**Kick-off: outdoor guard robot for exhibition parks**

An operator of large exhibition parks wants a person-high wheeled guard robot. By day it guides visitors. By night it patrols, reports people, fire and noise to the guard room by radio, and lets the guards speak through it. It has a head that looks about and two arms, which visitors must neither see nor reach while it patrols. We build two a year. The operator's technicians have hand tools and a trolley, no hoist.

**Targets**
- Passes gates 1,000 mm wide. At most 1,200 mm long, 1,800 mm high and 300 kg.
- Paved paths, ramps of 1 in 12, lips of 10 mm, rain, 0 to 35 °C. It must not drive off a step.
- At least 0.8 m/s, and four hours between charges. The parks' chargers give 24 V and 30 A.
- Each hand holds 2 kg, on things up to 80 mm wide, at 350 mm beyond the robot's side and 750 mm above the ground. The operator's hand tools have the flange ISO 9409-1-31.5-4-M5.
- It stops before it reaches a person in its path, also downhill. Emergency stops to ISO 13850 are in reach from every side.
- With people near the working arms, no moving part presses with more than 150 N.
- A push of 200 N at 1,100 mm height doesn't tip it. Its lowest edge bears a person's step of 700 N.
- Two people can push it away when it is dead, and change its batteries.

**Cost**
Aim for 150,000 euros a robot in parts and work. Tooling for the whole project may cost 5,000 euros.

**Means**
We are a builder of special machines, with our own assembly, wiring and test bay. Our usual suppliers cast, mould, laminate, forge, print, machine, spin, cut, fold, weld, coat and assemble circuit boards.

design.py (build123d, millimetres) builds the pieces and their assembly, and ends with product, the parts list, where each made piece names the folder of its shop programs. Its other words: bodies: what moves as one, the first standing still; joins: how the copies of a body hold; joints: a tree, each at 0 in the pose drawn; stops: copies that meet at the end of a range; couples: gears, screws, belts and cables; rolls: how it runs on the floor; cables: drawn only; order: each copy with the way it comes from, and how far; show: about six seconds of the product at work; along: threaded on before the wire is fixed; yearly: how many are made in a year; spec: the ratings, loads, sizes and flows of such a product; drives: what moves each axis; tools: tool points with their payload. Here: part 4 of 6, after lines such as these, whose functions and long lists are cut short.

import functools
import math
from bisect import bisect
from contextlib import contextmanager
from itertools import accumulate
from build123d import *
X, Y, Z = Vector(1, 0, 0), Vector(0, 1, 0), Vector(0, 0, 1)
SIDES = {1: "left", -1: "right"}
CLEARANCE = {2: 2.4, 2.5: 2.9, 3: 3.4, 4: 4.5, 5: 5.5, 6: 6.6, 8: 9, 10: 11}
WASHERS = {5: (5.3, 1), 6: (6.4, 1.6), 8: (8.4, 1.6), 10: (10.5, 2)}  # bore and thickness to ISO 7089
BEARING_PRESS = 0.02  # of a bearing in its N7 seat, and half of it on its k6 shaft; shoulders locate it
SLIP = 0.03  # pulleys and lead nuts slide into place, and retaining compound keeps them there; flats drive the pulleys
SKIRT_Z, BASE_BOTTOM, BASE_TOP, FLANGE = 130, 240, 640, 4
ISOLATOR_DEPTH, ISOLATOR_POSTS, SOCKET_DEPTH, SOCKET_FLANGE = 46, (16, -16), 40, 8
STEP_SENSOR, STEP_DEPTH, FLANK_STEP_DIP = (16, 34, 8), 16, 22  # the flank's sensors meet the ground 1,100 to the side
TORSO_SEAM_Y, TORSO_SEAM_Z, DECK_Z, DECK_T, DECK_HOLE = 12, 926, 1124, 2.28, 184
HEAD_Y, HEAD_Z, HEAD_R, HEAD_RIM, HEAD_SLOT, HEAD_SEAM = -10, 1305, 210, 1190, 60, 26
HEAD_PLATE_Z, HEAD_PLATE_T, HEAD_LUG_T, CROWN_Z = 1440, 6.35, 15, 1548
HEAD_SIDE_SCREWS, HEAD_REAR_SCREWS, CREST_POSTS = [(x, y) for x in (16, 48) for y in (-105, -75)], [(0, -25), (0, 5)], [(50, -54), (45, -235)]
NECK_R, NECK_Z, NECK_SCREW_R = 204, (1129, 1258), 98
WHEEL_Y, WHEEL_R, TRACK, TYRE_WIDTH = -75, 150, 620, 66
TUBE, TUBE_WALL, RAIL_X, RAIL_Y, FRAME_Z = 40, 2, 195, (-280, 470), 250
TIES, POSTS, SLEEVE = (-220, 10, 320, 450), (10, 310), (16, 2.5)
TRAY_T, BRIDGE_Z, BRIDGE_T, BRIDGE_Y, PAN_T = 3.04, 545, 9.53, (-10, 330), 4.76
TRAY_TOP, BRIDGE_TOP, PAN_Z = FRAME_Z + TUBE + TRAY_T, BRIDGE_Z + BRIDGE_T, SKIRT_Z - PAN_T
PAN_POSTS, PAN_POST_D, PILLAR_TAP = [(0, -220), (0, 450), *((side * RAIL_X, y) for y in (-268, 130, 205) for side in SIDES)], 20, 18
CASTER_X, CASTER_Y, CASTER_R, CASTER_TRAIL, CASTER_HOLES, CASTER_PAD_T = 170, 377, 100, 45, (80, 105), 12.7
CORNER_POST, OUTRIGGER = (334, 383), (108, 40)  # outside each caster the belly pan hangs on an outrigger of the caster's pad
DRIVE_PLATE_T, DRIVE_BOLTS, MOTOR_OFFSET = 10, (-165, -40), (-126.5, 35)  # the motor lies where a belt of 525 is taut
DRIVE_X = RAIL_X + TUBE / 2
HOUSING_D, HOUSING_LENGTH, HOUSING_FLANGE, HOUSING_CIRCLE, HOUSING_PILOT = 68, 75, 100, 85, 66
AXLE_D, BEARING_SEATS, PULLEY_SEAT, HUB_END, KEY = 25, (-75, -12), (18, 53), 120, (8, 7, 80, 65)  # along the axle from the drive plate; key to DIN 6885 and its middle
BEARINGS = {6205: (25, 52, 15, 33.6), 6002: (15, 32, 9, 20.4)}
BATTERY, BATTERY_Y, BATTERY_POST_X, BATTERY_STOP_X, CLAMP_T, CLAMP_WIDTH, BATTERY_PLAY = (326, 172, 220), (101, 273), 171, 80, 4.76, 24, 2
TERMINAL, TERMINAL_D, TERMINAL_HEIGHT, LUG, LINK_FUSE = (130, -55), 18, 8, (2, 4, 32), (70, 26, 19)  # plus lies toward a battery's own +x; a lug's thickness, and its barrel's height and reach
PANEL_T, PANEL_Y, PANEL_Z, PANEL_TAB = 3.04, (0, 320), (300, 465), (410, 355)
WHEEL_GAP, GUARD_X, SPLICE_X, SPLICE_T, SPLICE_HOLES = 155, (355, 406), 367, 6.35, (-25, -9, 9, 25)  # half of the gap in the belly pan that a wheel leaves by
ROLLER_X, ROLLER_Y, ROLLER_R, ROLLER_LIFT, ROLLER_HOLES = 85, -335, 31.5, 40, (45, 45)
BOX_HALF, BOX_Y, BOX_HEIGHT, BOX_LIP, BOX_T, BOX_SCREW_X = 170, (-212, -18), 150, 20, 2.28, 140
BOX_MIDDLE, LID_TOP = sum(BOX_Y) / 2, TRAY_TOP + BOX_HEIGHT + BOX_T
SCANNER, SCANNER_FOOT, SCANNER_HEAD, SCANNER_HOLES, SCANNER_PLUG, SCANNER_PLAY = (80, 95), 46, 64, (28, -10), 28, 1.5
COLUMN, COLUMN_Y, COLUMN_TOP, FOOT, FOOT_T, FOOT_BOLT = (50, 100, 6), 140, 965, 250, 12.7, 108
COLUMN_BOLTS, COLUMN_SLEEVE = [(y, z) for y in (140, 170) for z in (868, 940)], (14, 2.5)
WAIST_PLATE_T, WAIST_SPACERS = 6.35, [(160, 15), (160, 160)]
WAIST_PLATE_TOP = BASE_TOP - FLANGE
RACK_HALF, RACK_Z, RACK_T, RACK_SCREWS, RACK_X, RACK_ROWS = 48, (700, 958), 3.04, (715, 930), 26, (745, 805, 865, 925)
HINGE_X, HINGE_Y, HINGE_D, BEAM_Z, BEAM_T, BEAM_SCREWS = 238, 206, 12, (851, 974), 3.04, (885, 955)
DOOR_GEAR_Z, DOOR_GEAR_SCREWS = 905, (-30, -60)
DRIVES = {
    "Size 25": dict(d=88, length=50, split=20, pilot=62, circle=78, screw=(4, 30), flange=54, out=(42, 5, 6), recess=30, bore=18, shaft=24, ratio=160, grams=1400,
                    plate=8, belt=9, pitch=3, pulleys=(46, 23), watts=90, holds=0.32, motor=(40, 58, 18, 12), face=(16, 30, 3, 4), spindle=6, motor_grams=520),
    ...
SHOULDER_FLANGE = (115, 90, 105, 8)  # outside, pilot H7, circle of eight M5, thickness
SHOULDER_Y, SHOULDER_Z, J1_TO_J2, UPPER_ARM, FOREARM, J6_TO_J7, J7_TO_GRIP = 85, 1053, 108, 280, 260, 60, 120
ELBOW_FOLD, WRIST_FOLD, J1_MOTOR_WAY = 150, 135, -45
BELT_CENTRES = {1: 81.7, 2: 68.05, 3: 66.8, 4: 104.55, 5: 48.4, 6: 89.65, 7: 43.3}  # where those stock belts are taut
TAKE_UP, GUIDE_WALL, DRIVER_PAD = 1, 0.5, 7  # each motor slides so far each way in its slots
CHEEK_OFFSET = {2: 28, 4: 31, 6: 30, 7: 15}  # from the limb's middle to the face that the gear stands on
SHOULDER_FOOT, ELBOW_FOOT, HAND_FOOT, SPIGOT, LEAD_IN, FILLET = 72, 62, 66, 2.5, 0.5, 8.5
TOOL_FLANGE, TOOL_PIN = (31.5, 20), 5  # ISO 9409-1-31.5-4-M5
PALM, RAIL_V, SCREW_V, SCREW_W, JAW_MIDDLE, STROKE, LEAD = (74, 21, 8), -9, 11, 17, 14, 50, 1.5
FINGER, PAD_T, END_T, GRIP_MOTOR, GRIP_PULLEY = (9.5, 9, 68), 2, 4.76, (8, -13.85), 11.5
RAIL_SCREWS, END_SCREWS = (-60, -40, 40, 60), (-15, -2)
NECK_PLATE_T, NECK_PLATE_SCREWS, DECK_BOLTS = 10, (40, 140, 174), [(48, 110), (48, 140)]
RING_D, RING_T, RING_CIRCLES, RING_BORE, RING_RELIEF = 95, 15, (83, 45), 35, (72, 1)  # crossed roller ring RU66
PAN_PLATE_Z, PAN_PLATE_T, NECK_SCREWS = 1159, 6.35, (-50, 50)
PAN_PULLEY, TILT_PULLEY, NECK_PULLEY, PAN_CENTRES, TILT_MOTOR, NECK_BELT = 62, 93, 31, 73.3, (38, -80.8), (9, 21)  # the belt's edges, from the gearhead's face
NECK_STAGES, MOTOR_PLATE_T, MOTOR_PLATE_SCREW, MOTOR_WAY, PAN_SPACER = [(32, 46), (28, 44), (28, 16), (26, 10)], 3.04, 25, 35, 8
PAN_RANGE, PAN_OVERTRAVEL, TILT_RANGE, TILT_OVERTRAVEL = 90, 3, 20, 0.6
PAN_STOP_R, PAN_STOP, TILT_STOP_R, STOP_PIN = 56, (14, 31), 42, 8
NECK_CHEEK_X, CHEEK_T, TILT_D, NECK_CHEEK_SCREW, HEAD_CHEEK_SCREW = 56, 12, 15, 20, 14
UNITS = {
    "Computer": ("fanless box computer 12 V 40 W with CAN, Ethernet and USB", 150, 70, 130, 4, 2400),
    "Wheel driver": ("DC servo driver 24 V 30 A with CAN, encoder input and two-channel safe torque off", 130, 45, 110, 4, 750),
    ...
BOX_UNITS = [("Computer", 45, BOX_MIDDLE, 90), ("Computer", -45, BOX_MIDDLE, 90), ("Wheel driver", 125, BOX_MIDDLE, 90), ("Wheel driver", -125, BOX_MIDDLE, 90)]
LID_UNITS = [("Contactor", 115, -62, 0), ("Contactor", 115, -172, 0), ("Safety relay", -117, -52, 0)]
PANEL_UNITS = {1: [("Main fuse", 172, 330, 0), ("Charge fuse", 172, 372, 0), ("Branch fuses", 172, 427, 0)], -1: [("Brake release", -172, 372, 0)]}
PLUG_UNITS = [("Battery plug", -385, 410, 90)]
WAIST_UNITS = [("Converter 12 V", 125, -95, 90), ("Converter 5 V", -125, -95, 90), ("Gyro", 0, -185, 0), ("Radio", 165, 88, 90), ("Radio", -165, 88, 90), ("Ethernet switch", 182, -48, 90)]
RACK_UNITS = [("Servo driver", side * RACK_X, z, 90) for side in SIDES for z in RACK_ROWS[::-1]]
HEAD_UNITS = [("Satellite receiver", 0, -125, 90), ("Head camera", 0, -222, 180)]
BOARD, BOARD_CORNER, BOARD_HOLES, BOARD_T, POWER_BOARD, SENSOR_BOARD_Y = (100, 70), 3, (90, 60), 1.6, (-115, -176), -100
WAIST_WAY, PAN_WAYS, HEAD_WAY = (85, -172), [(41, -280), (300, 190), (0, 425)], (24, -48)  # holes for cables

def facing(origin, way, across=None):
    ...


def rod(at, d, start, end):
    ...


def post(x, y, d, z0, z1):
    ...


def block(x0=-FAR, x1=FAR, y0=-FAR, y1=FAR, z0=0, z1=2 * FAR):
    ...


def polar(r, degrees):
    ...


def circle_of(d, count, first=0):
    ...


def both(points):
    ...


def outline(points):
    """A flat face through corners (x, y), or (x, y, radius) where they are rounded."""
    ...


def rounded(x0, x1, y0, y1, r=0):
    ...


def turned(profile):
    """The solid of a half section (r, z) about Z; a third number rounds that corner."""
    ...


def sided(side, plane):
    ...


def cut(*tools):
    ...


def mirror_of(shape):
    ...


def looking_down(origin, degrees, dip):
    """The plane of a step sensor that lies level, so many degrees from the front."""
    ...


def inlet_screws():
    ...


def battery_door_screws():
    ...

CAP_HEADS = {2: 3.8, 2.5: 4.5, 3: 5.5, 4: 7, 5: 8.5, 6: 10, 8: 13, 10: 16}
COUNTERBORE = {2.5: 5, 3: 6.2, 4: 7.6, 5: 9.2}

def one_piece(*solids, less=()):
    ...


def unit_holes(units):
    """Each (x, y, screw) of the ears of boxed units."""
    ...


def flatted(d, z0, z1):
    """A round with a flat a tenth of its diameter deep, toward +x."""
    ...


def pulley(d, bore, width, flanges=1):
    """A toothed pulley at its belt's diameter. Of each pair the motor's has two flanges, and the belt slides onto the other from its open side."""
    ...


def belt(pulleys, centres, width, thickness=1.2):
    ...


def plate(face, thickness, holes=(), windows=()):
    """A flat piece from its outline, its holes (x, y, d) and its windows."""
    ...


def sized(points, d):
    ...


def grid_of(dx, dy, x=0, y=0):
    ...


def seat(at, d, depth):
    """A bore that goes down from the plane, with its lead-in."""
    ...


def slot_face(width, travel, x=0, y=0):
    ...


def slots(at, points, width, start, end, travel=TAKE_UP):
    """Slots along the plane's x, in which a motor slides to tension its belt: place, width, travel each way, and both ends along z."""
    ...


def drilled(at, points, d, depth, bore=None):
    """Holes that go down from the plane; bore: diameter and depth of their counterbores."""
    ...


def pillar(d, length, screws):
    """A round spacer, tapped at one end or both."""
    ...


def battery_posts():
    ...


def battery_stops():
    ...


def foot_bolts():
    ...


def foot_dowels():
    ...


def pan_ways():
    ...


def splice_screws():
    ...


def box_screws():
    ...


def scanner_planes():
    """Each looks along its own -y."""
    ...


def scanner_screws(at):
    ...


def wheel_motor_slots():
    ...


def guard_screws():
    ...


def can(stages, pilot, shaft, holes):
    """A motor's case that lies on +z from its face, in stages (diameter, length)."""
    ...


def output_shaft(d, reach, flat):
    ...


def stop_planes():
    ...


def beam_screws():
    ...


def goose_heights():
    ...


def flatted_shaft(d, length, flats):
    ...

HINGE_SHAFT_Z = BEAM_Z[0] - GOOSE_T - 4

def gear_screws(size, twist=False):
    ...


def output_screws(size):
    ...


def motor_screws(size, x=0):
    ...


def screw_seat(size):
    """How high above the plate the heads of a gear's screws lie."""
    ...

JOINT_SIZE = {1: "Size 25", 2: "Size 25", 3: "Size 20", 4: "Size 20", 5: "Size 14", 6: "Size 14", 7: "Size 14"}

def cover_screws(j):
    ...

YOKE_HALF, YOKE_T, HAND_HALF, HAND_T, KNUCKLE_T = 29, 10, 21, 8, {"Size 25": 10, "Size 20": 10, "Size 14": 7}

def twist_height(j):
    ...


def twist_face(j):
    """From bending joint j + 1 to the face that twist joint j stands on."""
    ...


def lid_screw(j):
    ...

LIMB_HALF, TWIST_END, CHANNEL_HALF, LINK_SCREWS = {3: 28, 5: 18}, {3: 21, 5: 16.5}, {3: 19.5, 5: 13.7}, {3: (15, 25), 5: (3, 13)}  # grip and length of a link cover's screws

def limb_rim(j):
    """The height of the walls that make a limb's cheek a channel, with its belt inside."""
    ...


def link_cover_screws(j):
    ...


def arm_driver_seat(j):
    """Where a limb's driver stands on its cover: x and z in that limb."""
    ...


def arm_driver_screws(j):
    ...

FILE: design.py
def make_gripper_rail():
    half, _, t = PALM
    return one_piece(block(1 - half, half - 1, RAIL_V - 4.5, RAIL_V + 4.5, t, t + 5.5), less=drilled(Plane.XY.offset(t + 5.5), [(x, RAIL_V) for x in RAIL_SCREWS], CLEARANCE[3], 6, (6, 3.5)))


def make_gripper_carriage():
    t = PALM[2]
    return one_piece(block(-10, 10, RAIL_V - 10, RAIL_V + 10, t + 2, t + 10), less=[block(-11, 11, RAIL_V - 4.52, RAIL_V + 4.52, 0, t + 5.52), *(post(0, RAIL_V + v * 7.5, 3, t + 4, t + 10) for v in SIDES)])


@functools.cache
def make_jaw_left():
    t, (thick, half, tip) = PALM[2], FINGER
    with BuildPart() as jaw:
        with BuildSketch(Plane.YZ.offset(PAD_T)):
            add(outline([(RAIL_V - 11, t + 10), (2.5, t + 10), (2.5, t + 1), (20, t + 1, 3), (20, t + 17), (RAIL_V - 11, t + 17)]))
        extrude(amount=JAW_MIDDLE + 8 - PAD_T)
        with BuildSketch(Plane.YZ.offset(PAD_T)):
            add(outline([(-half, t + 17), (half, t + 17), (half, tip, 4), (-half, tip, 4)]))
        extrude(amount=thick - PAD_T)
        cut(rod(facing((0, SCREW_V, SCREW_W), X), 12, 0, 30), *(post(JAW_MIDDLE, RAIL_V + v * 7.5, CLEARANCE[3], t + 10, t + 17) for v in SIDES))
    return jaw.part


def make_jaw_right():
    return mirror_of(make_jaw_left())


def make_jaw_pad():
    return plate(rounded(-FINGER[1] + 1, FINGER[1] - 1, -16, 16, 3), PAD_T)


def make_lead_nut():
    return one_piece(post(0, 0, 12 - SLIP, PAD_T, PAD_T + 16), post(0, 0, 15, 0.5, PAD_T), less=[post(0, 0, 8.06, 0, 20)])


def make_lead_screw():
    half, reach = PALM[0], PALM[0] + END_T
    return one_piece(post(0, 0, 8, 1.1 - half, half - 1.1), post(0, 0, 5, -reach, reach + 3.5), flatted(5, reach + 3.5, reach + 11))


def gripper_slots():
    at = facing((*GRIP_MOTOR, 0), Z, Y)
    return slots(at, [(0, 0)], 8.1, 0, END_T) + slots(at, circle_of(17, 2, 90), CLEARANCE[2], 0, END_T)


def gripper_end(motor):
    """x is the palm's y, and y its z."""
    width, t = PALM[1:]
    low = GRIP_MOTOR[1] - 13 if motor else 0
    shape = outline([(-width, -1, 3), *([(GRIP_MOTOR[0] - 14, -1, 5), (GRIP_MOTOR[0] - 14, low, 12)] if motor else []), (width + 1, low - 1, 12 if motor else 3), (width + 1, SCREW_W + 9, 8), (0, SCREW_W + 9, 8), (-width, t + 3, 3)])
    holes = [(y, t / 2, CLEARANCE[3]) for y in END_SCREWS] + [(SCREW_V, SCREW_W, 7)]
    return plate(shape, END_T, holes, [at * slot_face(size, travel) for at, size, travel, *_ in gripper_slots()] * motor)


def make_gripper_end():
    return gripper_end(False)


def make_gripper_motor_end():
    return gripper_end(True)


def make_gripper_motor():
    return can([(22, 51)], 8, 5, sized(circle_of(17, 2), 2))


def make_gripper_motor_shaft():
    return output_shaft(5, END_T + 11, END_T + 3.5)


def make_gripper_pulley(flanges=2):
    return pulley(GRIP_PULLEY, flatted(5 + SLIP, -2, 10), 6.5, flanges)


def make_lead_screw_pulley():
    return make_gripper_pulley(flanges=1)


def make_gripper_belt():
    return belt((GRIP_PULLEY, GRIP_PULLEY), math.dist(GRIP_MOTOR, (SCREW_V, SCREW_W)), 6)


# ======================================================================== Neck and head frame
def neck_motor_screws():
    return circle_of(26, 4, 45)


def motor_plate_screws(x, y):
    """To each side of a neck motor that lies at x, y from its axis."""
    across = Z.cross(Vector(x, y)).normalized() * MOTOR_PLATE_SCREW
    return [(x + side * across.X, y + side * across.Y) for side in SIDES]


def make_neck_motor_plate():
    """Slides along x to tension the belt; its two screws lie clear of the pulley."""
    reach = MOTOR_PLATE_SCREW + 7
    shape = outline([(14.5, -14, 6), (14.5, 14, 6), (7, reach, 5), (-7, reach, 5), (-14.5, 14, 6), (-14.5, -14, 6), (-7, -reach, 5), (7, -reach, 5)])
    return plate(shape, MOTOR_PLATE_T, [(0, 0, 16.3), *sized(neck_motor_screws(), CLEARANCE[3])], [slot_face(CLEARANCE[4], TAKE_UP, *at) for at in circle_of(2 * MOTOR_PLATE_SCREW, 2, 90)])


def pan_stops():
    """The two posts that the stop screw's head meets, a little past each end of the range."""
    apart = 2 * math.degrees(math.asin((PAN_STOP[0] + CAP_HEADS[8]) / 4 / PAN_STOP_R))
    return [polar(PAN_STOP_R, 90 + side * (PAN_RANGE + PAN_OVERTRAVEL + apart)) for side in SIDES]


def make_pan_stop():
    return pillar(*PAN_STOP, 1)


def make_neck_plate():
    """About the pan axis."""
    t, back, x = NECK_PLATE_T, 186 - HEAD_Y, COLUMN[0] / 2 + DRIVES["Size 25"]["plate"] / 2
    with BuildPart() as piece:
        add(plate(outline([(64, back, 8), (-64, back, 8), (-64, -35, 20), (-24, -PAN_CENTRES - 24, 16), (24, -PAN_CENTRES - 24, 16), (64, -35, 20)]), t,
                  sized(pan_stops(), CLEARANCE[6]) + [(0, 0, 34), (0, -PAN_CENTRES, MOTOR_WAY)] + sized(motor_plate_screws(0, -PAN_CENTRES), 4) + sized(circle_of(RING_CIRCLES[0], 4, 45), 4) + [(u, v - HEAD_Y, 4) for u, v in both(DECK_BOLTS)]))
        cut(*drilled(Plane.XY.offset(t), both([(x, y - HEAD_Y) for y in NECK_PLATE_SCREWS]), CLEARANCE[4], t, (COUNTERBORE[4], 4.5)))
        cut(post(0, 0, RING_RELIEF[0], t - RING_RELIEF[1], t))  # the inner ring turns clear of the plate
    return piece.part


def make_pan_ring_outer():
    ring = turned([(33, 0), (RING_D / 2, 0), (RING_D / 2, RING_T), (33, RING_T), (33, 10.5), (35.5, 8), (33, 5.5)])
    return one_piece(ring, less=drilled(Plane.XY.offset(RING_T), circle_of(RING_CIRCLES[0], 4, 45), CLEARANCE[4], RING_T, (COUNTERBORE[4], 4.5)))


def make_pan_ring_inner():
    ring = turned([(RING_BORE / 2, 0), (32.95, 0), (32.95, 5.55), (35.4, 8), (32.95, 10.45), (32.95, RING_T), (RING_BORE / 2, RING_T)])
    return one_piece(ring, less=[post(x, y, 4, 0, 20) for x, y in circle_of(RING_CIRCLES[1], 4, 45)])


def make_pan_pulley():
    height = PAN_PLATE_Z - DECK_Z - RING_T
    return one_piece(post(0, 0, PAN_PULLEY + 3, 0.5, 1.5), post(0, 0, PAN_PULLEY, 0, height), less=[post(0, 0, RING_BORE, 0, height), *(post(x, y, CLEARANCE[4], 0, height) for x, y in circle_of(RING_CIRCLES[1], 4, 45))])


def make_neck_motor():
    return can(NECK_STAGES, 16, 8, sized(neck_motor_screws(), 3))


def make_neck_motor_shaft():
    return output_shaft(8, NECK_BELT[1] + 1, NECK_BELT[0] - 1.5)


def make_neck_motor_pulley():
    return pulley(NECK_PULLEY, flatted(8 + SLIP, -2, 20), NECK_BELT[1] - NECK_BELT[0] + 1, flanges=2)


def make_tilt_pulley():
    return pulley(TILT_PULLEY, flatted(TILT_D + SLIP, -2, 20), NECK_BELT[1] - NECK_BELT[0] + 1)


def make_pan_belt():
    return belt((PAN_PULLEY, NECK_PULLEY), PAN_CENTRES, NECK_BELT[1] - NECK_BELT[0])


def make_tilt_belt():
    return belt((TILT_PULLEY, NECK_PULLEY), math.hypot(*TILT_MOTOR), NECK_BELT[1] - NECK_BELT[0])


def skirt_screws():
    return [polar(NECK_SCREW_R, a + turn) for turn in (0, 180) for a in NECK_SCREWS]


def neck_cheek_screws():
    return grid_of(2 * NECK_CHEEK_X + CHEEK_T, 2 * NECK_CHEEK_SCREW)


def make_pan_plate():
    return plate(rounded(-74, 74, -85, 85, 10), PAN_PLATE_T, [(0, 0, 32), (0, PAN_STOP_R, CLEARANCE[8])] + sized(circle_of(RING_CIRCLES[1], 4, 45), CLEARANCE[4]) + sized(skirt_screws(), 4) + sized(neck_cheek_screws(), CLEARANCE[5])
                 + sized(motor_plate_screws(0, -PAN_CENTRES), 9))  # a key tensions the pan belt through these


def neck_cheek(driven):
    """About the tilt axis from the inner face; x is the robot's y, and y its height."""
    low, (mx, my), (_, outside, width, _) = PAN_PLATE_Z + PAN_PLATE_T - HEAD_Z, TILT_MOTOR, BEARINGS[6002]
    bulge = [(30, low + 20, 10), (mx + 31, my - 18, 16), (mx + 31, my + 22, 16)] * driven
    horn = polar(TILT_STOP_R, TILT_RANGE + TILT_OVERTRAVEL)[1] + STOP_PIN / 2  # the head's stop pin swings between two horns
    fork = [(32, 48, 3), (horn, 48, 2), (horn, 26, FILLET), (-horn, 26, FILLET), (-horn, 48, 2), (-32, 48, 3)]
    with BuildPart() as cheek:
        add(plate(outline([(-30, low), (30, low), *bulge, *fork]), CHEEK_T, [(0, 0, 26)] + [(mx, my, MOTOR_WAY), *sized(motor_plate_screws(mx, my), 4)] * driven))
        cut(seat(facing((0, 0, 0), -Z), outside - BEARING_PRESS, width), *(rod(facing((side * NECK_CHEEK_SCREW, low, CHEEK_T / 2), Y), 5, 0, 15) for side in SIDES))
    return cheek.part


def make_neck_drive_cheek():
    return neck_cheek(True)


def make_neck_cheek():
    return neck_cheek(False)


def make_head_cheek():
    top = HEAD_PLATE_Z - HEAD_Z
    with BuildPart() as cheek:
        with BuildSketch():
            add(outline([(-17, -17, 15), (17, -17, 15), (22, top), (-22, top)]))
        extrude(amount=CHEEK_T)
        add(post(0, 0, 20, CHEEK_T, CHEEK_T + 1))
        cut(post(0, 0, TILT_D, 0, CHEEK_T + 1), post(0, TILT_STOP_R, STOP_PIN, 0, CHEEK_T), rod(facing((0, 0, CHEEK_T / 2), -Y), 5, 0, 20), *(rod(facing((side * HEAD_CHEEK_SCREW, top, CHEEK_T / 2), Y), 5, -15, 0) for side in SIDES))
    return cheek.part


HEAD_CHEEK_X, TILT_FACE_X = NECK_CHEEK_X - CHEEK_T - 1, NECK_CHEEK_X + CHEEK_T
TILT_SHAFT_X = (-NECK_CHEEK_X - 10, TILT_FACE_X + NECK_BELT[1] + 1)


def make_tilt_shaft():
    start, end = TILT_SHAFT_X
    middles = [side * (HEAD_CHEEK_X + CHEEK_T / 2) - start for side in SIDES]
    return flatted_shaft(TILT_D, end - start, [(z - 5, z + 5) for z in middles] + [(TILT_FACE_X + NECK_BELT[0] - 1.5 - start, end - start)])


def head_cheek_screws():
    return grid_of(2 * HEAD_CHEEK_X + CHEEK_T, 2 * HEAD_CHEEK_SCREW, y=HEAD_Y)


def make_head_plate():
    holes = sized(both(HEAD_SIDE_SCREWS + CREST_POSTS) + HEAD_REAR_SCREWS, 4) + sized(head_cheek_screws(), CLEARANCE[5]) + unit_holes(HEAD_UNITS) + sized(both([HEAD_WAY]), 20)
    return plate(rounded(-58, 58, -255, 22, 8), HEAD_PLATE_T, holes)


# ======================================================================== Putting it together: places, bodies, joins and the order of assembly
PLACES, BODIES, JOINS, JOINTS, COUPLES, DRIVEN, STOPS, CABLES, TOOLS, ORDER = {}, {"chassis": []}, [], [], [], [], [], [], [], []
OPEN_STEPS = [ORDER]


def numbers(v):
    return [round(c, 4) for c in Vector(v)]


def moved(at, x=0, y=0, z=0):
    return Plane(origin=at.from_local_coords((x, y, z)), x_dir=at.x_dir, z_dir=at.z_dir)


def flipped(at):
    return Plane(origin=at.origin, x_dir=at.x_dir, z_dir=-at.z_dir)


def spun(at, degrees):
    c, s = polar(1, degrees)
    return Plane(origin=at.origin, x_dir=at.x_dir * c + at.y_dir * s, z_dir=at.z_dir)


def level(x=0, y=0, z=0, turn=0):
    return spun(Plane((x, y, z)), turn)


def spots(at, points):
    return [moved(at, *p[:2]) for p in points]


def put(name, at=Plane.XY, body="chassis"):
    PLACES.setdefault(name, []).append(at.location)
    copy = f"{name}-{len(PLACES[name])}"
    BODIES.setdefault(body, []).append(copy)
    return copy


def copies(name, piece):
    return [at * piece for at in PLACES[name]]


def step(parts, way, travel=60):
    """The way is a direction, or a list of straight moves from the place outward."""
    OPEN_STEPS[-1].append({"put": parts, **({"path": [numbers(move) for move in way]} if isinstance(way, list) else {"from": numbers(way), "travel": travel})})


def fit(name, at, way, body="chassis", travel=60, join=None, to=()):
    copy = put(name, at, body)
    step([copy], way, travel)
    JOINS.extend([copy, other, join] for other in ([to] if isinstance(to, str) else to))
    return copy


def bond(name, at, to, body="chassis", way=None, travel=60):
    return fit(name, at, way or at.z_dir, body, travel, "glue", to)


def screws(name, planes, body="chassis", travel=None):
    """Screws or nuts, each from its plane's +z."""
    travel = travel or 6 + (float(name.rpartition("x")[2]) if "x" in name else 15)
    parts = [put(name, at, body) for at in planes]
    for way in {tuple(numbers(at.z_dir)): 0 for at in planes}:
        step([copy for copy, at in zip(parts, planes) if tuple(numbers(at.z_dir)) == way], way, travel)
    return parts


def clinch(d, planes, host, body="chassis"):
    """Self-clinching nuts, each on the face of the sheet that its plane's +z leaves."""
    JOINS.extend([nut, host, "press"] for nut in screws(f"Clinch nut M{d}", planes, body, 10))


def lay_belt(name, at, body):
    copy = put(name, at, body)
    OPEN_STEPS[-1].append({"put": [copy], "in_place": "wound"})
    return copy


@contextmanager
def bench(name, way, travel=60):
    """What is fitted within is built aside, and then goes in as one."""
    OPEN_STEPS.append([])
    yield
    steps = OPEN_STEPS.pop()
    OPEN_STEPS[-1].append({"group": name, "steps": steps})
    step(["@" + name], way, travel)


def hinge(name, on, moves, at, axis, span=None, **words):
    JOINTS.append({"name": name, "type": "hinge", "on": on, "moves": moves, "at": numbers(at), "axis": numbers(axis), **({"range": list(span)} if span else {}), **words})


def drive(joint, motor, rated, peak, speed, brake=False):
    DRIVEN.append({"joint": joint, "by": motor[:2], "rated": rated, "peak": peak, "speed": speed, "brake": brake})


SOCKETS, BUMPER_POSTS = {}, {}


def fit_units(units, at, length, body="chassis"):
    for name, x, y, turn in units:
        place = spun(moved(at, x, y), turn)
        SOCKETS[fit(name, place, at.z_dir, body, 30)] = moved(place, z=UNITS[name][3])
    screws(f"Screw M{UNITS[units[0][0]][4]}x{length}", spots(moved(at, z=2), unit_holes(units)), body)


def fit_board(name, at, thickness):
    """On four self-clinching standoffs in the plate whose top is the plane."""
    length = 10 if thickness < 4 else 14
    top = moved(at, z=length - thickness)
    SOCKETS[fit(name, top, Z)] = moved(top, z=BOARD_T)
    screws("Screw M3x6", spots(moved(top, z=BOARD_T), grid_of(*BOARD_HOLES)))


def press_standoffs(at, host, thickness):
    for spot in spots(moved(at, z=-thickness), grid_of(*BOARD_HOLES)):
        fit(f"Standoff {10 if thickness < 4 else 14}", spot, -Z, travel=20, join="press", to=host)


def build_frame():
    middle = FRAME_Z + TUBE / 2
    rails = [fit("Rail", facing((side * RAIL_X, RAIL_Y[0], middle), Z, Y), X * side) for side in SIDES]
    ties = [fit("Tie", level(TUBE / 2 - RAIL_X, y, middle), Z, join="weld", to=rails) for y in TIES]
    for x, y in PAN_POSTS:
        fit("Pan post", level(x, y, SKIRT_Z), -Z, join="weld", to=rails[x < 0] if x else ties[TIES.index(y)])
    for side, rail in zip(SIDES, rails):
        for y in DRIVE_BOLTS:
            fit("Crush sleeve", facing((side * (DRIVE_X - TUBE), y, middle), X * side), X * side, join="weld", to=rail)
        pad = fit("Caster pad", level(side * CASTER_X, CASTER_Y, FRAME_Z - CASTER_PAD_T, 90 - 90 * side), -Z, join="weld", to=[rail, *ties[2:]])
        corner = lambda z: level(side * CORNER_POST[0], CORNER_POST[1], z, 90 - 90 * side)
        outrigger = fit("Outrigger", corner(FRAME_Z - 2 * CASTER_PAD_T), -Z, join="weld", to=pad)
        fit("Corner post", corner(SKIRT_Z), -Z, join="weld", to=outrigger)
    uprights = [fit("Upright", Plane(origin=(side * RAIL_X, y, FRAME_Z + TUBE), x_dir=Z, z_dir=X), Z, join="weld", to=rail) for side, rail in zip(SIDES, rails) for y in POSTS]
    under, (buffer, stop), top = lambda points: [flipped(level(x, y, FRAME_Z + TUBE)) for x, y, *_ in points], battery_stops(), TRAY_TOP + BATTERY[2] + BATTERY_PLAY
    with bench("tray", Z, 300):
        tray = fit("Tray", level(z=FRAME_Z + TUBE), Z)
        clinch(4, under(unit_holes(BOX_UNITS)), tray)
        clinch(5, under(both([(BATTERY_STOP_X, stop)])), tray)
    JOINS.extend([tray, rail, "weld"] for rail in rails)
    fit("Battery buffer", level(0, buffer, TRAY_TOP), Z, join="weld", to=tray)
    posts = {spot: fit("Battery post", flipped(level(*spot, top)), Z, join="weld", to=tray) for spot in battery_posts()}
    fit("Bridge", level(z=BRIDGE_Z), Z, join="weld", to=uprights)
    for side, pair in zip(SIDES, (uprights[:2], uprights[2:])):
        fit("Service panel", facing((side * (DRIVE_X + PANEL_T / 2) - PANEL_T / 2, 0, 0), X), X * side, join="weld", to=pair)
    for spot, battery_post in posts.items():
        fit("Post sleeve", flipped(level(*spot, top - 5)), Z, travel=280, join="press", to=battery_post)
    step([put("Waist spacer", level(x, y, BRIDGE_TOP)) for x, y in both(WAIST_SPACERS)], Z)
    screws("Screw M6x20", [flipped(level(x, y, BRIDGE_Z)) for x, y in both(WAIST_SPACERS)])
    for side, name in SIDES.items():
        at = level(side * BATTERY_POST_X, sum(BATTERY_Y) / 2, top, 90 - 90 * side)
        with bench(f"{name} battery clamp", X * side, 100):
            bond("Battery pad", flipped(at), fit("Battery clamp", at, Z), travel=20)
    screws("Screw M6x16", spots(level(z=top + CLAMP_T), battery_posts()), travel=60)


def lock_axle_end(at, wheel):
    fit("Wedge washer", at, at.z_dir, wheel, 20)
    screws("Screw M10x25", [moved(at, z=2)], wheel)


def build_wheel_drive(side):
    name, out = SIDES[side], X * side
    wheel, rotor = f"{name} wheel", f"{name} wheel motor"
    at = lambda u=0, v=0, w=0, across=None: facing((side * (DRIVE_X + w), WHEEL_Y + u, WHEEL_R + v), out, across)
    a, b = BEARING_SEATS
    with bench(f"{name} drive", out, 260):
        fit("Drive plate", facing((side * (DRIVE_X + DRIVE_PLATE_T / 2) - DRIVE_PLATE_T / 2, WHEEL_Y, WHEEL_R), X), out)
        housing = fit("Axle housing", at(), -out)
        screws("Screw M8x20", [flipped(at(u, v, -10)) for u, v in circle_of(HOUSING_CIRCLE, 4, 45)])
        axle = fit("Axle", at(across=Z), out, wheel, 140)
        for w, way, travel in ((a, -out, 40), (b, out, 150)):
            rings = [put("Bearing 6205 inner", at(w=w), wheel), put("Bearing 6205 outer", at(w=w))]
            step(rings, way, travel)
            JOINS.extend([[rings[0], axle, "press"], [rings[1], housing, "press"]])
        fit("Axle sleeve", at(w=b + 15), out, wheel, 130)
        fit("Axle seal", at(w=b + 15.5), out, travel=130, join="press", to=housing)
        fit("Axle washer", flipped(at(w=a)), -out, wheel)
        lock_axle_end(flipped(at(w=a - 4)), wheel)
        motor_at = flipped(at(*MOTOR_OFFSET, across=(0, *MOTOR_OFFSET)))
        motor = [put("Wheel motor", motor_at), put("Wheel motor shaft", motor_at, rotor), put("Wheel brake", flipped(at(*MOTOR_OFFSET))), put("Wheel encoder", motor_at)]
        step(motor, -out, 70)
        for piece, w in (("Washer M6", 0), ("Screw M6x20", WASHERS[6][1])):  # the washers bridge the slots
            screws(piece, [at(slot.origin.X, slot.origin.Y, DRIVE_PLATE_T + w) for slot, *_ in wheel_motor_slots()])
        fit("Axle key", moved(at(w=KEY[3], across=Z), AXLE_D / 2 - 4), Z, wheel, 20)
        large = fit("Axle pulley", at(w=PULLEY_SEAT[0] + 1, across=Z), out, wheel, 110)
        small = fit("Wheel motor pulley", at(*MOTOR_OFFSET, PULLEY_SEAT[0] + 1, (0, *MOTOR_OFFSET)), out, rotor, join="glue", to=motor[1])
        toothed = lay_belt("Wheel belt", at(w=PULLEY_SEAT[0] + 1.5, across=(0, *MOTOR_OFFSET)), "chassis")
        fit("Belt guard", at(w=DRIVE_PLATE_T, across=(0, *MOTOR_OFFSET)), out, travel=120)
        screws("Screw M5x16", [at(u, v, DRIVE_PLATE_T + 7) for u, v in guard_screws()], travel=60)
    bolt_z = FRAME_Z + TUBE / 2 - WHEEL_R
    for piece, w in (("Washer M10", 0), ("Screw M10x65", 2)):
        screws(piece, [at(y - WHEEL_Y, bolt_z, DRIVE_PLATE_T + w) for y in DRIVE_BOLTS])
    step([put("Lock nut M10", flipped(at(y - WHEEL_Y, bolt_z, -TUBE))) for y in DRIVE_BOLTS], [-out * 170, -Z * 200])
    step([put("Wheel hub", at(across=Z), wheel), tyre := put("Tyre", at(across=Z), wheel)], out, 90)
    fit("Axle washer", at(w=HUB_END), out, wheel)
    lock_axle_end(at(w=HUB_END + 4), wheel)
    hinge(wheel, "chassis", wheel, at().origin, X)
    hinge(rotor, "chassis", rotor, motor_at.origin, X)
    COUPLES.append({"follows": rotor, "drive": wheel, "between": [small, large], "belt": toothed})
    drive(wheel, motor, 25, 60, 384, brake=True)
    return [wheel, tyre]


def build_caster(side):
    swivel, wheel, top = f"{SIDES[side]} caster", f"{SIDES[side]} caster wheel", level(side * CASTER_X, CASTER_Y, FRAME_Z - CASTER_PAD_T)
    axle = facing((side * CASTER_X, CASTER_Y + CASTER_TRAIL, CASTER_R), X)
    step([put("Caster plate", top), put("Caster fork", top, swivel), tyre := put("Caster wheel", axle, wheel)], -Z, 140)
    screws("Screw M8x16", spots(flipped(moved(top, z=-5)), grid_of(*CASTER_HOLES)))
    hinge(swivel, "chassis", swivel, top.origin, Z)
    hinge(wheel, swivel, wheel, axle.origin, X)
    return [wheel, tyre]


def fit_lug(name, at, host):
    """A ring lug, screwed on a post and booted; its lead leaves along the plane's x."""
    t, rise, reach = LUG
    fit("Battery lug", at, at.z_dir)
    screws("Button screw M6x12", [moved(at, z=t)])
    fit("Terminal boot", at, at.z_dir, join="press", to=host)
    SOCKETS[name] = facing(at.from_local_coords((reach, 0, rise)), at.x_dir)


def fit_batteries():
    """They stand post to post, the front one turned round; wired and booted on a trolley, they slide in from behind as a pair."""
    top, rise = TRAY_TOP + BATTERY[2], LUG[1]
    with bench("batteries", Y, 560):
        for which, y, turn, ways in (("front", BATTERY_Y[0], 180, (X, -X)), ("rear", BATTERY_Y[1], 0, (Y, X))):
            battery = fit("Battery", level(0, y, TRAY_TOP, turn), Y)
            for pole, at, way in zip(("plus", "minus"), spots(level(0, y, top + TERMINAL_HEIGHT, turn), both([TERMINAL])), ways):
                fit_lug(f"{which} {pole}", facing(at.origin, Z, way), battery)
        link_at = level(-50, BATTERY_Y[1] + TERMINAL[1], top)
        bond("Link fuse", link_at, battery)
        for side, name in SIDES.items():
            SOCKETS[f"link {name}"] = facing(link_at.from_local_coords((side * LINK_FUSE[0] / 2, 0, TERMINAL_HEIGHT + rise)), X * side)
    stop = battery_stops()[1]
    fit("Battery stop", level(0, stop, TRAY_TOP), Y, travel=220)
    for name, z in (("Washer M5", 0), ("Screw M5x12", 1)):
        step([put(name, level(side * BATTERY_STOP_X, stop, TRAY_TOP + CLAMP_T + z)) for side in SIDES], [Z * 20, Y * 220])
    fit("Battery door", Plane.XY, Y, travel=140)
    screws("Tapping screw 4.2x16", [moved(at, z=FLANGE) for at in battery_door_screws()], travel=40)


def build_power():
    with bench("equipment box", -Y, 260):
        box = fit("Equipment box", level(0, BOX_MIDDLE, TRAY_TOP), Z)
        clinch(4, [flipped(level(x, BOX_MIDDLE + y, LID_TOP - 2 * BOX_T)) for x, y in box_screws()], box)
    fit_units(BOX_UNITS, level(z=TRAY_TOP + BOX_T), 10)
    board = level(*POWER_BOARD, LID_TOP)
    with bench("box lid", [Z * 8, -Y * 260]):
        lid = fit("Box lid", level(0, BOX_MIDDLE, LID_TOP - BOX_T), Z)
        press_standoffs(board, lid, BOX_T)
        clinch(4, [flipped(level(x, y, LID_TOP - BOX_T)) for x, y, _ in unit_holes(LID_UNITS)], lid)
        fit("Slot trim", level(0, BOX_MIDDLE, LID_TOP - BOX_T), Z, travel=20)
        fit_board("Power board", board, BOX_T)
        fit_units(LID_UNITS, level(z=LID_TOP), 8)
    screws("Screw M4x8", spots(level(0, BOX_MIDDLE, LID_TOP), box_screws()))
    for side in SIDES:
        fit_units(PANEL_UNITS[side], facing((side * (DRIVE_X + PANEL_T), 0, 0), X * side), 8)
    fit_units(PLUG_UNITS, facing((DRIVE_X, 0, 0), -X), 8)
    with bench("belly pan", -Z, 140):
        weld_stops(fit("Belly pan", level(z=PAN_Z), -Z), 0)
    step([put("Grommet", level(x, y, PAN_Z)) for x, y in pan_ways()], -Z, 20)
    screws("Screw M6x16", [flipped(level(x, y, PAN_Z)) for x, y in PAN_POSTS + both([CORNER_POST])])
    fit_scanner(scanner_planes()[0])
    for side, name in SIDES.items():
        with bench(f"{name} wheel guard", -Z):
            weld_stops(fit("Wheel guard", facing((0, WHEEL_Y, PAN_Z + PAN_T * (side < 0)), Z * side, X * side), -Z), side)
        step([put("Guard splice", level(side * SPLICE_X, WHEEL_Y + end * WHEEL_GAP, PAN_Z - SPLICE_T)) for end in SIDES], -Z)
        screws("Screw M5x10", [flipped(level(side * x, y, PAN_Z - SPLICE_T)) for x, y in splice_screws()])
        fork, axle, roller = level(side * ROLLER_X, ROLLER_Y, PAN_Z), facing((side * ROLLER_X, ROLLER_Y, ROLLER_R + ROLLER_LIFT), X), f"{name} anti-tip roller"
        step([put("Roller fork", fork), put("Roller", axle, roller)], -Z)
        screws("Screw M6x10", spots(flipped(moved(fork, z=-3)), grid_of(*ROLLER_HOLES)))
        hinge(roller, "chassis", roller, axle.origin, X)


def weld_stops(host, side):
    """The bumper's posts under a side's wheel guard, or with side 0 those under the belly pan."""
    for x, y, _ in (at.origin for at in stop_planes()):
        if side == math.copysign(1, x) * (abs(y - WHEEL_Y) < WHEEL_GAP):
            BUMPER_POSTS[fit("Bumper stop", flipped(level(x, y, PAN_Z)), -Z, join="weld", to=host)] = x, y


def fit_scanner(at):
    SOCKETS[fit("Scanner", at, -at.y_dir, travel=100)] = facing(at.from_local_coords((0, SCANNER[0] / 2, SCANNER_PLUG)), at.y_dir)
    screws("Screw M4x12", [flipped(level(p.X, p.Y, PAN_Z)) for p in scanner_screws(at)])


def door_axis(side, z):
    return facing((side * HINGE_X, HINGE_Y, z), Z, Y)


def build_column():
    foot_top, front = BRIDGE_TOP + FOOT_T, COLUMN_Y - COLUMN[1] / 2
    for x, y in foot_dowels():
        fit("Dowel 8x20", level(x, COLUMN_Y + y, BRIDGE_Z), Z, join="press", to="Bridge-1")
    with bench("column", Z, 60):
        foot = fit("Column foot", level(0, COLUMN_Y, BRIDGE_TOP), Z)
        column = fit("Column", level(0, COLUMN_Y, foot_top), Z, join="weld", to=foot)
        for y, z in COLUMN_BOLTS:
            fit("Column sleeve", facing((-COLUMN[0] / 2, y, z), X), X, join="weld", to=column)
    screws("Screw M8x22", spots(level(0, COLUMN_Y, foot_top), foot_bolts()))
    board = level(0, SENSOR_BOARD_Y, WAIST_PLATE_TOP)
    with bench("waist plate", Z, 350):
        waist = fit("Waist plate", level(z=WAIST_PLATE_TOP - WAIST_PLATE_T), Z)
        press_standoffs(board, waist, WAIST_PLATE_T)
        step([put("Waist grommet", level(x, y, WAIST_PLATE_TOP - WAIST_PLATE_T)) for x, y in both([WAIST_WAY])], -Z, 20)
        fit_board("Sensor board", board, WAIST_PLATE_T)
        fit_units(WAIST_UNITS, level(z=WAIST_PLATE_TOP), 8)
    screws("Screw M6x16", spots(level(z=WAIST_PLATE_TOP), both(WAIST_SPACERS)))
    fit("Driver rack", facing((0, front, RACK_Z[0]), -Y), -Y)
    screws("Screw M5x10", [facing((0, front - RACK_T, z), -Y) for z in RACK_SCREWS])
    fit_units(RACK_UNITS, facing((0, front - RACK_T, 0), -Y), 5)


def build_door_hinges():
    back = COLUMN_Y + COLUMN[1] / 2
    with bench("door hinges", Y, 160):
        beam = fit("Hinge beam", level(0, back, BEAM_Z[0]), Y)
        for side, name in SIDES.items():
            door = f"{name} door"
            gear = [put("Door gear", facing((side * HINGE_X, HINGE_Y, DOOR_GEAR_Z), Z * -side, X * -side)), put("Door clutch", level(side * HINGE_X, HINGE_Y, DOOR_GEAR_Z), door)]
            step(gear, Y)
            screws("Screw M5x12", [facing((side * (HINGE_X + dx), back, DOOR_GEAR_Z), -Y) for dx in DOOR_GEAR_SCREWS])
            for at in (flipped(door_axis(side, BEAM_Z[0])), door_axis(side, BEAM_Z[1])):
                fit("Hinge bush", at, at.z_dir, join="press", to=beam)
            fit("Hinge shaft", door_axis(side, HINGE_SHAFT_Z), Z, door, 160)
            screws("Set screw M5x6", [facing((side * HINGE_X, HINGE_Y + 0.4 * HINGE_D + 6, DOOR_GEAR_Z + 30), Y)], door)
            for z, way in zip(goose_heights(), (-Z, Z)):
                fit("Gooseneck", facing((side * HINGE_X, HINGE_Y, z), Z * side, X * side), way, door, 30)
                screws("Set screw M5x8", [facing((side * HINGE_X, HINGE_Y + 0.4 * HINGE_D + 8, z), Y)], door)
            hinge(door, "chassis", door, door_axis(side, DOOR_GEAR_Z).origin, Z * side, (0, 100))
            drive(door, gear, 8, 12, 30, brake=True)  # no brake holds it but the self-locking worm, up to the clutch's 12 N m
    screws("Screw M5x10", [facing((x, back + BEAM_T, z), Y) for x, z in beam_screws()])


# ---- Arms. The wrist works 70 each way, and folds on to 135 so that the arm passes its door
LINKS = ["chassis", "shoulder", "shoulder knuckle", "upper arm", "elbow knuckle", "forearm", "wrist", "hand"]
RATINGS = {1: (50, 120, 45), 2: (50, 120, 45), 3: (20, 50, 60), 4: (25, 55, 60), 5: (7, 19, 90), 6: (7, 19, 90), 7: (5, 19, 90)}  # N m rated and peak, degrees a second
RANGES = {1: (-30, 150), 2: (0, 100), 3: (-90, 90), 4: (-ELBOW_FOLD, 0), 5: (-90, 90), 6: (0, WRIST_FOLD + 70), 7: (-45, 45)}
SHOULDER_PLATE_X = COLUMN[0] / 2 + DRIVES["Size 25"]["plate"]

SHOULDER = Vector(SHOULDER_PLATE_X + DRIVES["Size 25"]["length"] + J1_TO_J2, SHOULDER_Y, SHOULDER_Z)
ELBOW = SHOULDER - Z * UPPER_ARM
ALONG_FOREARM, ALONG_HAND = (Vector(0, *polar(1, -90 - a)) for a in (ELBOW_FOLD, ELBOW_FOLD - WRIST_FOLD))
WRIST, ACROSS_HAND = ELBOW + ALONG_FOREARM * FOREARM, X.cross(ALONG_HAND)


def link(side, k):
    return f"{SIDES[side]} {LINKS[k]}" if k else LINKS[0]


def on_side(side, v):
    return Vector(side * v.X, v.Y, v.Z)


def arm_plane(side, origin, x, z):
    return Plane(origin=on_side(side, Vector(origin)), x_dir=on_side(side, Vector(x)), z_dir=on_side(side, Vector(z)))


def gear_plane(side, j):
    """The face that joint j's gear stands on: z toward its output, x toward its motor."""
    return arm_plane(side, *{
        1: ((SHOULDER_PLATE_X, SHOULDER_Y, SHOULDER_Z), (0, *polar(1, J1_MOTOR_WAY)), X),
        2: (SHOULDER + Y * CHEEK_OFFSET[2], -X, -Y),
        3: (ELBOW + Z * twist_face(3), -X, Z),
        4: (ELBOW + X * CHEEK_OFFSET[4], Z, -X),
        5: (WRIST - ALONG_FOREARM * twist_face(5), -X, -ALONG_FOREARM),
        6: (WRIST + X * CHEEK_OFFSET[6], -ALONG_FOREARM, -X),
        7: (WRIST + ALONG_HAND * J6_TO_J7 + ACROSS_HAND * CHEEK_OFFSET[7], ALONG_HAND, -ACROSS_HAND)}[j])


def motor_plane(side, j):
    at = moved(gear_plane(side, j), BELT_CENTRES[j])
    return flipped(moved(at, z=-twist_height(j))) if j in (3, 5) else at


def output_plane(side, j):
    at, clock = gear_plane(side, j), {1: Y, 2: -Z, 3: X, 4: ALONG_FOREARM, 5: X, 6: ALONG_HAND, 7: ALONG_HAND}[j]
    return Plane(origin=moved(at, z=DRIVES[JOINT_SIZE[j]]["length"]).origin, x_dir=on_side(side, clock), z_dir=at.z_dir)


def carrier(side, j):
    """The link that carries joint j's gear and motor: the one before it, but for the twist joints and the last."""
    return link(side, j if j in (3, 5, 7) else j - 1)


def fit_motor(side, j):
    size, at, home, rotor = JOINT_SIZE[j], motor_plane(side, j), carrier(side, j), f"{SIDES[side]} J{j} rotor"
    s = DRIVES[size]
    parts = [put(f"{size} motor", at, home), put(f"{size} rotor", at, rotor), *([put(f"{size} brake", at, home)] if s["motor"][2] else []), put(f"{size} encoder", spun(at, 90 * (j == 7)), home)]
    step(parts, at.z_dir, 26)
    screw = s["face"][2]
    screws(f"Screw M{screw}x{10 if screw == 3 else 8}", spots(flipped(moved(at, z=screw + 0.5 - s["plate"])), motor_screws(size)), home)
    return parts, fit(f"{size} motor pulley", flipped(moved(at, z=-s["plate"] - 2.5)), -at.z_dir, rotor, 30, "glue", parts[1])


def cleared(side, j):
    """The pose, outside the body, from which joint j is run through its range."""
    pose = {"door": 100, "J2": 80 * (j != 2), "J3": 12 * (j == 2), "J4": -ELBOW_FOLD * (j not in (2, 4)), "J6": WRIST_FOLD * (j % 2)}
    return {f"{SIDES[side]} {name}": value for name, value in pose.items() if value}


def build_joint(side, j, fitted=None):
    size, at, joint, twist = JOINT_SIZE[j], gear_plane(side, j), f"{SIDES[side]} J{j}", j in (3, 5)
    s, home, motor_at, out = DRIVES[size], carrier(side, j), motor_plane(side, j), output_plane(side, j)
    other, wave, rotor = link(side, j - 1 if j in (3, 5, 7) else j), f"{joint} wave generator", f"{joint} rotor"
    behind, case = -s["plate"] - 2.5, spun(at, 30) if twist else at
    motor, small = fitted or fit_motor(side, j)
    lay = lambda: lay_belt(f"Joint belt {j}", flipped(moved(at, z=behind)), home)
    chambered = twist and lay()  # a twist joint's gear shuts its belt in
    with bench(f"{joint} gear", at.z_dir, 26):
        gear = [put("Shoulder spline" if j == 1 else f"{size} circular spline", case, home), put(f"{size} output bearing", case, home),
                put(f"{size} flexspline", moved(out, z=-s["length"]), other), put(f"{size} wave generator", at, wave)]
        step(gear, at.z_dir, 26)
        step(sensor := [put(f"{size} {name}", moved(at, z=s["length"] - 2), body) for name, body in (("potentiometer", home), ("wiper", other))], at.z_dir, 10)
        JOINS.extend([part, host, "glue"] for part, host in zip(sensor, gear[1:3]))
        if j in (1, 3, 5):
            bond(f"{size} guide tube", flipped(moved(out, z=-3)), gear[2], other, at.z_dir, 80)
        large = fit(f"{size} gear pulley", flipped(moved(at, z=behind)), -at.z_dir, wave, 30, "glue", gear[3])
    toothed = chambered or lay()
    if j == 1:
        screws("Screw M5x16", spots(moved(at, z=SHOULDER_FLANGE[3]), circle_of(SHOULDER_FLANGE[2], 8, 22.5)), home)
    else:
        screws("Screw M{}x{}".format(*s["screw"]), spots(moved(at, z=screw_seat(size)), gear_screws(size, twist)), home)
    if twist:
        fit(f"Twist lid {j}", at, at.x_dir, home, 40)
        screws("Screw M3x8", [moved(at, lid_screw(j), 0, 2)], home)
    elif j in (4, 6):
        outside = flipped(moved(at, z=-s["plate"] - limb_rim(j)))
        fit(f"Belt cover {j}", outside, outside.z_dir, home, 25)
        screws("Button screw M3x8", spots(moved(outside, z=2.5), cover_screws(j)), home)
    elif j > 1:
        outside = flipped(moved(at, z=-s["plate"]))
        fit(f"Belt cover {j}", outside, outside.z_dir, home, 25)
        screws("Screw M3x10", spots(moved(outside, z=5), cover_screws(j)), home)
    axis = on_side(side, {1: -X, 2: -Y, 3: -Z, 4: -X, 5: ALONG_FOREARM, 6: -X, 7: ACROSS_HAND}[j]) * side
    hinge(joint, link(side, j - 1), link(side, j), out.origin, axis, RANGES[j], after=cleared(side, j))
    hinge(wave, home, wave, at.origin, axis)
    hinge(rotor, home, rotor, motor_at.origin, axis)
    COUPLES.append({"follows": wave, "drive": joint, "ratio": s["ratio"] * (1 if j in (3, 5, 7) else -1), "between": [gear[3], gear[2]], "unit": True})
    COUPLES.append({"follows": rotor, "drive": wave, "between": [small, large], "belt": toothed})
    drive(joint, motor, *RATINGS[j], brake=j < 5)


def bolt_output(side, j, thickness, sunk):
    """The screws that hold a link on joint j's output."""
    size = JOINT_SIZE[j]
    d = DRIVES[size]["out"][1]
    grip = thickness - (d + 0.4) * sunk
    length = min(n for n in (8, 10, 12, 16, 20) if n >= grip + 1.4 * d)
    screws(f"Screw M{d}x{length}", spots(moved(output_plane(side, j), z=grip), output_screws(size)), link(side, j - 1 if j in (3, 5, 7) else j))


def build_limb(side, j):
    """Upper arm or forearm, with its two joints and the knuckle that carries it."""
    body, cheek, inward = link(side, j), gear_plane(side, j + 1), output_plane(side, j - 1)
    with bench(body, [inward.z_dir * 5, -Z * 150 if j == 3 else -Y * 150]):
        fit("Upper arm" if j == 3 else "Forearm", cheek, Z, body)
        onward = fit_motor(side, j + 1)
        build_joint(side, j)
        fit("Shoulder knuckle" if j == 3 else "Elbow knuckle", flipped(inward), gear_plane(side, j).z_dir, link(side, j - 1), 20)
        bolt_output(side, j, KNUCKLE_T[JOINT_SIZE[j - 1]], sunk=False)
        fit(f"Link cover {j}", cheek, -cheek.x_dir, body, 200)
        (grip, length), (x, z) = LINK_SCREWS[j], arm_driver_seat(j)
        screws(f"Tapping screw 2.9x{length}", spots(flipped(moved(cheek, z=-grip)), link_cover_screws(j)), body)
        fit("Arm driver", moved(cheek, x, 0, z), cheek.z_dir, body, 20)
        screws("Tapping screw 2.9x9.5", spots(moved(cheek, z=z + 2), arm_driver_screws(j)), body)
        build_joint(side, j + 1, onward)
    bolt_output(side, j - 1, KNUCKLE_T[JOINT_SIZE[j - 1]], sunk=True)


def palm_plane(side):
    return arm_plane(side, WRIST + ALONG_HAND * (J6_TO_J7 + HAND_FOOT), -X, ALONG_HAND)


def build_gripper(side):
    name, hand, at, (half, _, t) = SIDES[side], link(side, 7), palm_plane(side), PALM
    grip, screw, rotor, jaws = f"{name} grip", f"{name} lead screw", f"{name} gripper motor", {1: f"{name} jaw", -1: f"{name} counter jaw"}
    along = lambda way, x, y, z: Plane(origin=at.from_local_coords((x, y, z)), x_dir=at.y_dir, z_dir=at.x_dir * way)
    fit("Palm", at, at.z_dir, hand, 20)
    screws("Screw M5x10", spots(moved(at, z=t - 5.2), circle_of(TOOL_FLANGE[0], 4, 45)), hand)
    carriages = [put("Gripper carriage", moved(at, way * JAW_MIDDLE), body) for way, body in jaws.items()]
    step([put("Gripper rail", at, hand), *carriages], at.z_dir, 20)
    screws("Screw M3x8", [moved(at, x, RAIL_V, t + 2) for x in RAIL_SCREWS], hand)
    pads = []
    with bench(f"{name} jaws", at.z_dir, 30):
        nuts = [put("Lead nut", along(way, 0, SCREW_V, SCREW_W), body) for way, body in jaws.items()]
        step([spindle := put("Lead screw", along(1, 0, SCREW_V, SCREW_W), screw), *nuts], at.z_dir)
        for (way, body), nut in zip(jaws.items(), nuts):
            with bench(body, at.x_dir * way, 100):
                jaw = fit(f"Jaw {SIDES[way]}", at, at.z_dir, body)
                pads.append(bond("Jaw pad", along(-way, way * PAD_T, 0, FINGER[2] - 19), jaw, body, travel=10))
            JOINS.append([nut, jaw, "glue"])
    for way, body in jaws.items():
        screws("Screw M3x12", [moved(at, way * JAW_MIDDLE, RAIL_V + v * 7.5, t + 17) for v in SIDES], body)
    ends, motor_at = [], along(-1, half, *GRIP_MOTOR)
    for way, piece in ((-1, "Gripper end"), (1, "Gripper motor end")):
        with bench(f"{name} {piece.lower()}", at.x_dir * way, 30):
            ends.append(fit(piece, along(1, half if way > 0 else -half - END_T, 0, 0), at.z_dir, hand))
            fit("Screw bush", along(-way, way * half, SCREW_V, SCREW_W), at.x_dir * -way, hand, 10, "press", ends[-1])
            if way > 0:
                step(motor := [put("Gripper motor", motor_at, hand), put("Gripper motor shaft", motor_at, rotor)], -at.x_dir, 25)
                screws("Screw M2x8", [along(1, half + END_T, GRIP_MOTOR[0] + v * 8.5, GRIP_MOTOR[1]) for v in SIDES], hand)
        screws("Screw M3x12", [along(way, way * (half + END_T), y, t / 2) for y in END_SCREWS], hand)
    out = half + END_T + 4.5
    wheels = [fit(piece, along(1, out, *spot), at.x_dir, body, 15, "glue", shaft)
              for piece, spot, body, shaft in (("Gripper pulley", GRIP_MOTOR, rotor, motor[1]), ("Lead screw pulley", (SCREW_V, SCREW_W), screw, spindle))]
    toothed = lay_belt("Gripper belt", spun(along(1, out, *GRIP_MOTOR), math.degrees(math.atan2(SCREW_W - GRIP_MOTOR[1], SCREW_V - GRIP_MOTOR[0]))), hand)
    for joint, (way, body), carriage, end in zip((grip, jaws[-1]), jaws.items(), carriages, ends[::-1]):
        JOINTS.append({"name": joint, "type": "slide", "on": hand, "moves": body, "at": numbers(at.from_local_coords((way * JAW_MIDDLE, RAIL_V, t + 3))), "axis": numbers(at.x_dir * way), "range": [0, STROKE]})
        STOPS.append({"joint": joint, "at": STROKE, "between": [carriage, end]})
    hinge(screw, hand, screw, along(1, 0, SCREW_V, SCREW_W).origin, at.x_dir)
    hinge(rotor, hand, rotor, motor_at.origin, at.x_dir)
    COUPLES.append({"follows": screw, "drive": grip, "ratio": -360 / LEAD, "between": [spindle, nuts[0]], "unit": True})
    COUPLES.append({"follows": jaws[-1], "drive": screw, "ratio": -LEAD / 360, "between": [nuts[1], spindle], "unit": True})
    COUPLES.append({"follows": rotor, "drive": screw, "between": wheels, "belt": toothed})
    drive(grip, motor, 60, 120, 20, brake=True)  # no brake holds it but the self-locking lead screw
    TOOLS.append({"on": f"Palm-{len(PLACES['Palm'])}", "at": numbers(at.from_local_coords((0, 0, J7_TO_GRIP - HAND_FOOT))), "payload_kg": 2})


def build_arm(side):
    name = SIDES[side]
    with bench(f"{name} arm", X * side, 120):
        fit(f"Shoulder plate {name}", facing(gear_plane(side, 1).origin, X * side), X * side)
        build_joint(side, 1)
        fit("Shoulder yoke", gear_plane(side, 2), X * side, link(side, 1), 20)
        bolt_output(side, 1, YOKE_T, sunk=False)
        build_joint(side, 2)
        build_limb(side, 3)
        build_limb(side, 5)
        with bench(link(side, 7), output_plane(side, 6).z_dir, 160):
            bracket, flange = fit("Hand bracket", gear_plane(side, 7), Z, link(side, 7)), palm_plane(side)
            fit("Dowel 5x12", moved(flange, 0, -side * TOOL_FLANGE[0] / 2, -6), flange.z_dir, link(side, 7), 20, "press", bracket)
            build_joint(side, 7)
            fit(f"Wrist cross {name}", flipped(output_plane(side, 6)), gear_plane(side, 7).z_dir, link(side, 6), 20)
            bolt_output(side, 7, KNUCKLE_T["Size 14"], sunk=True)
            build_gripper(side)
        bolt_output(side, 6, KNUCKLE_T["Size 14"], sunk=True)


def neck_motor(at, home, rotor):
    """A gearmotor on its sliding plate, with its pulley; the plane's x points along the belt."""
    outside = flipped(moved(at, z=-MOTOR_PLATE_T))
    with bench(f"{rotor} on its plate", -at.z_dir, 140):
        fit("Neck motor plate", flipped(at), -at.z_dir, home)
        step(motor := [put("Neck motor", at, home), put("Neck motor shaft", at, rotor)], at.z_dir, 45)
        screws("Screw M3x8", spots(outside, neck_motor_screws()), home)
        small = fit("Neck motor pulley", flipped(moved(at, z=0.5 - NECK_BELT[0])), -at.z_dir, rotor, 20, "glue", motor[1])
    screws("Screw M4x20" if home == "chassis" else "Screw M4x12", spots(outside, circle_of(2 * MOTOR_PLATE_SCREW, 2, 90)), home)
    hinge(rotor, home, rotor, at.origin, Z if home == "chassis" else X)
    return motor, small


def build_shoulders():
    for side in SIDES:
        build_arm(side)
    for side, piece in ((1, "Screw M8x80"), (-1, "Lock nut M8")):
        for name, out in (("Washer M8", 0), (piece, 1.6)):
            screws(name, [facing((side * (SHOULDER_PLATE_X + out), y, z), X * side) for y, z in COLUMN_BOLTS])
    under = level(0, HEAD_Y, DECK_Z - NECK_PLATE_T)
    with bench("neck plate", Z, 160):
        fit("Neck plate", under, Z)
        step([put("Motor spacer", at) for at in spots(level(0, HEAD_Y, DECK_Z), motor_plate_screws(0, -PAN_CENTRES))], Z, 20)
        motor, small = neck_motor(facing((0, HEAD_Y - PAN_CENTRES, DECK_Z + PAN_SPACER), -Z, Y), "chassis", "pan motor")
        step([put("Pan ring outer", level(0, HEAD_Y, DECK_Z)), put("Pan ring inner", level(0, HEAD_Y, DECK_Z), "neck")], Z, 40)
        screws("Screw M4x20", spots(level(0, HEAD_Y, DECK_Z + RING_T - 4.5), circle_of(RING_CIRCLES[0], 4, 45)))
        step([put("Pan stop", at) for at in spots(level(0, HEAD_Y, DECK_Z), pan_stops())], Z, 40)
        screws("Screw M6x20", [flipped(at) for at in spots(under, pan_stops())])
    screws("Screw M4x12", spots(level(z=DECK_Z - 4.5), both([(SHOULDER_PLATE_X - 4, y) for y in NECK_PLATE_SCREWS])))
    return motor, small


# ---- Shells
def stop_button(at):
    fit("Stop collar", at, at.z_dir)
    SOCKETS[fit("Stop button", moved(at, z=7), at.z_dir)] = flipped(moved(at, z=-35))
    fit("Stop nut", flipped(moved(at, z=-4)), -at.z_dir, travel=40)


def bond_unit(name, at, to, body="chassis", way=None):
    SOCKETS[bond(name, at, to, body, way)] = flipped(at)


def fit_inlet(name, floor):
    """The isolator or the charging socket: it comes from inside, and is screwed from its pocket."""
    at = moved(floor, z=-FLANGE)
    unit = fit(name, at, -at.z_dir)
    screws("Screw M4x10", spots(floor, inlet_screws()), travel=40)
    if name == "Isolator":
        for pole, v, turn in zip(("in", "out"), ISOLATOR_POSTS, (0, 180)):
            fit_lug(f"isolator {pole}", spun(flipped(moved(at, 0, v, -ISOLATOR_DEPTH - TERMINAL_HEIGHT)), turn), unit)
    else:
        SOCKETS[unit] = flipped(moved(at, z=-SOCKET_DEPTH))


def bond_step_sensors(sizes, host):
    for side in SIDES:
        bond_unit("Step sensor", moved(sided(side, looking_down(*sizes)), z=-STEP_DEPTH), host)
